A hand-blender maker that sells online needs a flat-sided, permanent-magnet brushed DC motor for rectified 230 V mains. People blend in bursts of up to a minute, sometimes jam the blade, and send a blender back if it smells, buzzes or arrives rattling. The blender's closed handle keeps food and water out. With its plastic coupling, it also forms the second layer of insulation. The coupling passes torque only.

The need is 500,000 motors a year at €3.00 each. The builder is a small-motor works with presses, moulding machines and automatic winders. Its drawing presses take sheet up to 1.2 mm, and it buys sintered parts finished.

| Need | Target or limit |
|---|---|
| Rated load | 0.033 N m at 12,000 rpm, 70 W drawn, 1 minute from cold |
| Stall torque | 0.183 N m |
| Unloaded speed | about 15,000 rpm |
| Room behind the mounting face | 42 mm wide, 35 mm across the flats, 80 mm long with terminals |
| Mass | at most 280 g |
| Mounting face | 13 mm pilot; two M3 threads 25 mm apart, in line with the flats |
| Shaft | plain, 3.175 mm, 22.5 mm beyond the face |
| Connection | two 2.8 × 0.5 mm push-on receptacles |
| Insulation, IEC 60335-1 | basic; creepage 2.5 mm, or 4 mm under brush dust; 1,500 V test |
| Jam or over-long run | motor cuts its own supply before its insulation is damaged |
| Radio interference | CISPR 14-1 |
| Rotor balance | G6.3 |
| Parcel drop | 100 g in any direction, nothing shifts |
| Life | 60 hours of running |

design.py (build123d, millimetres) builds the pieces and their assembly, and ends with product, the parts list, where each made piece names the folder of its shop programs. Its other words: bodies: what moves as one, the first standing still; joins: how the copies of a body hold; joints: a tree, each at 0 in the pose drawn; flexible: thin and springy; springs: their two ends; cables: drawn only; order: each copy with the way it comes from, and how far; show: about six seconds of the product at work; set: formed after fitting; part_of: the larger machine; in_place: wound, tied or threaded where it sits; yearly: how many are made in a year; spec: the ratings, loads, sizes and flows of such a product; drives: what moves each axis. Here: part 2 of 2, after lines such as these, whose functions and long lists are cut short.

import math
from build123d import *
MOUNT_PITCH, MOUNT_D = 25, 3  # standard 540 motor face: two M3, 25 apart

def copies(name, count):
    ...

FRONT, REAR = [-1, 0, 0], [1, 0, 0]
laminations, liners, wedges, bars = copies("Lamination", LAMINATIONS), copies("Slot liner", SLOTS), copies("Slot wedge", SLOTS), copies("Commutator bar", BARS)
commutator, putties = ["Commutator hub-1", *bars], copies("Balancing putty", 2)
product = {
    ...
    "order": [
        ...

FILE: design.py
        {"group": "pack", "steps": [  # stacked and interlocked in the die
            {"put": laminations[:1]}, *[{"put": [lamination], "from": REAR, "travel": 1} for lamination in laminations[1:]]]},
        {"group": "armature", "steps": [
            {"put": ["Shaft-1"]},
            {"put": ["@pack"], "from": REAR, "travel": 60},  # its front face to a gauge from the shaft's end
            {"put": ["End insulator-1"], "from": FRONT, "travel": 35},
            {"put": ["End insulator-2"], "from": REAR, "travel": 30},
            {"put": liners, "from": REAR, "travel": 60},
            {"put": commutator, "from": REAR, "travel": 25},  # clocked to the slots; its rear face to the gauge that sets the end play
            {"put": ["Winding-1"], "in_place": "wound"},
            {"put": wedges, "from": FRONT, "travel": 65},  # resin is trickled and cured, and the track is skimmed from 13.2 to 13 on the journals
            {"put": ["Spacer-1"], "from": FRONT, "travel": 30},
            {"put": ["Oil stopper-1"], "from": REAR, "travel": 10},
            {"put": ["Balancing putty-1"], "from": FRONT, "travel": 30},  # balanced in two planes to G6.3, 0.16 g mm in each, and cured
            {"put": ["Balancing putty-2"], "path": [[2.5, 0, 0], [0, 4, 11]]},
            {"put": ["Thrust washer-1"], "from": FRONT, "travel": 30},
            {"put": ["Thrust washer-2"], "from": REAR, "travel": 10},
        ]},
        {"put": ["@armature"], "from": REAR, "travel": 85},
        *[{"group": f"holder {k}", "steps": [  # the brush enters the cage's outer end, its shunt in the slot, and the shunt is welded
            {"put": [f"Brush cage-{k}"]}, {"put": [f"Brush-{k}", f"Brush shunt-{k}"], "from": [0, side, 0], "travel": 10}]} for k, side in ((1, 1), (2, -1))],
        {"group": "board", "steps": [{"put": ["Suppression board-1"]}, {"put": copies("Terminal", 2), "from": REAR, "travel": 10}]},
        {"group": "cap", "steps": [
            {"put": ["End cap-1"]},
            {"put": ["Rear bushing-1"], "from": FRONT, "travel": 15},
            {"put": ["@holder 1"], "from": FRONT, "travel": 15},
            {"put": ["@holder 2"], "from": FRONT, "travel": 15},
            {"put": ["Thermal cut-out-1"], "from": FRONT, "travel": 15},
            {"put": copies("Brush spring", 2), "from": FRONT, "travel": 10},  # the leg is then wound back and let into the cage's slot
            {"put": ["@board"], "from": REAR, "travel": 10},  # staked, then soldered; the brushes are pushed back and pinned
        ]},
        {"put": ["@cap"], "from": REAR, "travel": 20},  # the parking pins are then drawn, and the brushes drop onto the bars
    ],
    "show": [
        {"move": {"rotor": 180}, "seconds": 1},
        {"move": {"rotor": 2160}, "seconds": 3, "steady": True},
        {"move": {"rotor": 0}, "seconds": 2},
    ],
    "spec": {
        "grams": 250,
        "volts": 230,
        "watts": 70,
        "mates": [["Can-1", "M3"], ["Can-1", f"PCD {MOUNT_PITCH}"]],
        "loads": [{"joint": "rotor", "newton_metres": 0.183}],
    },
}
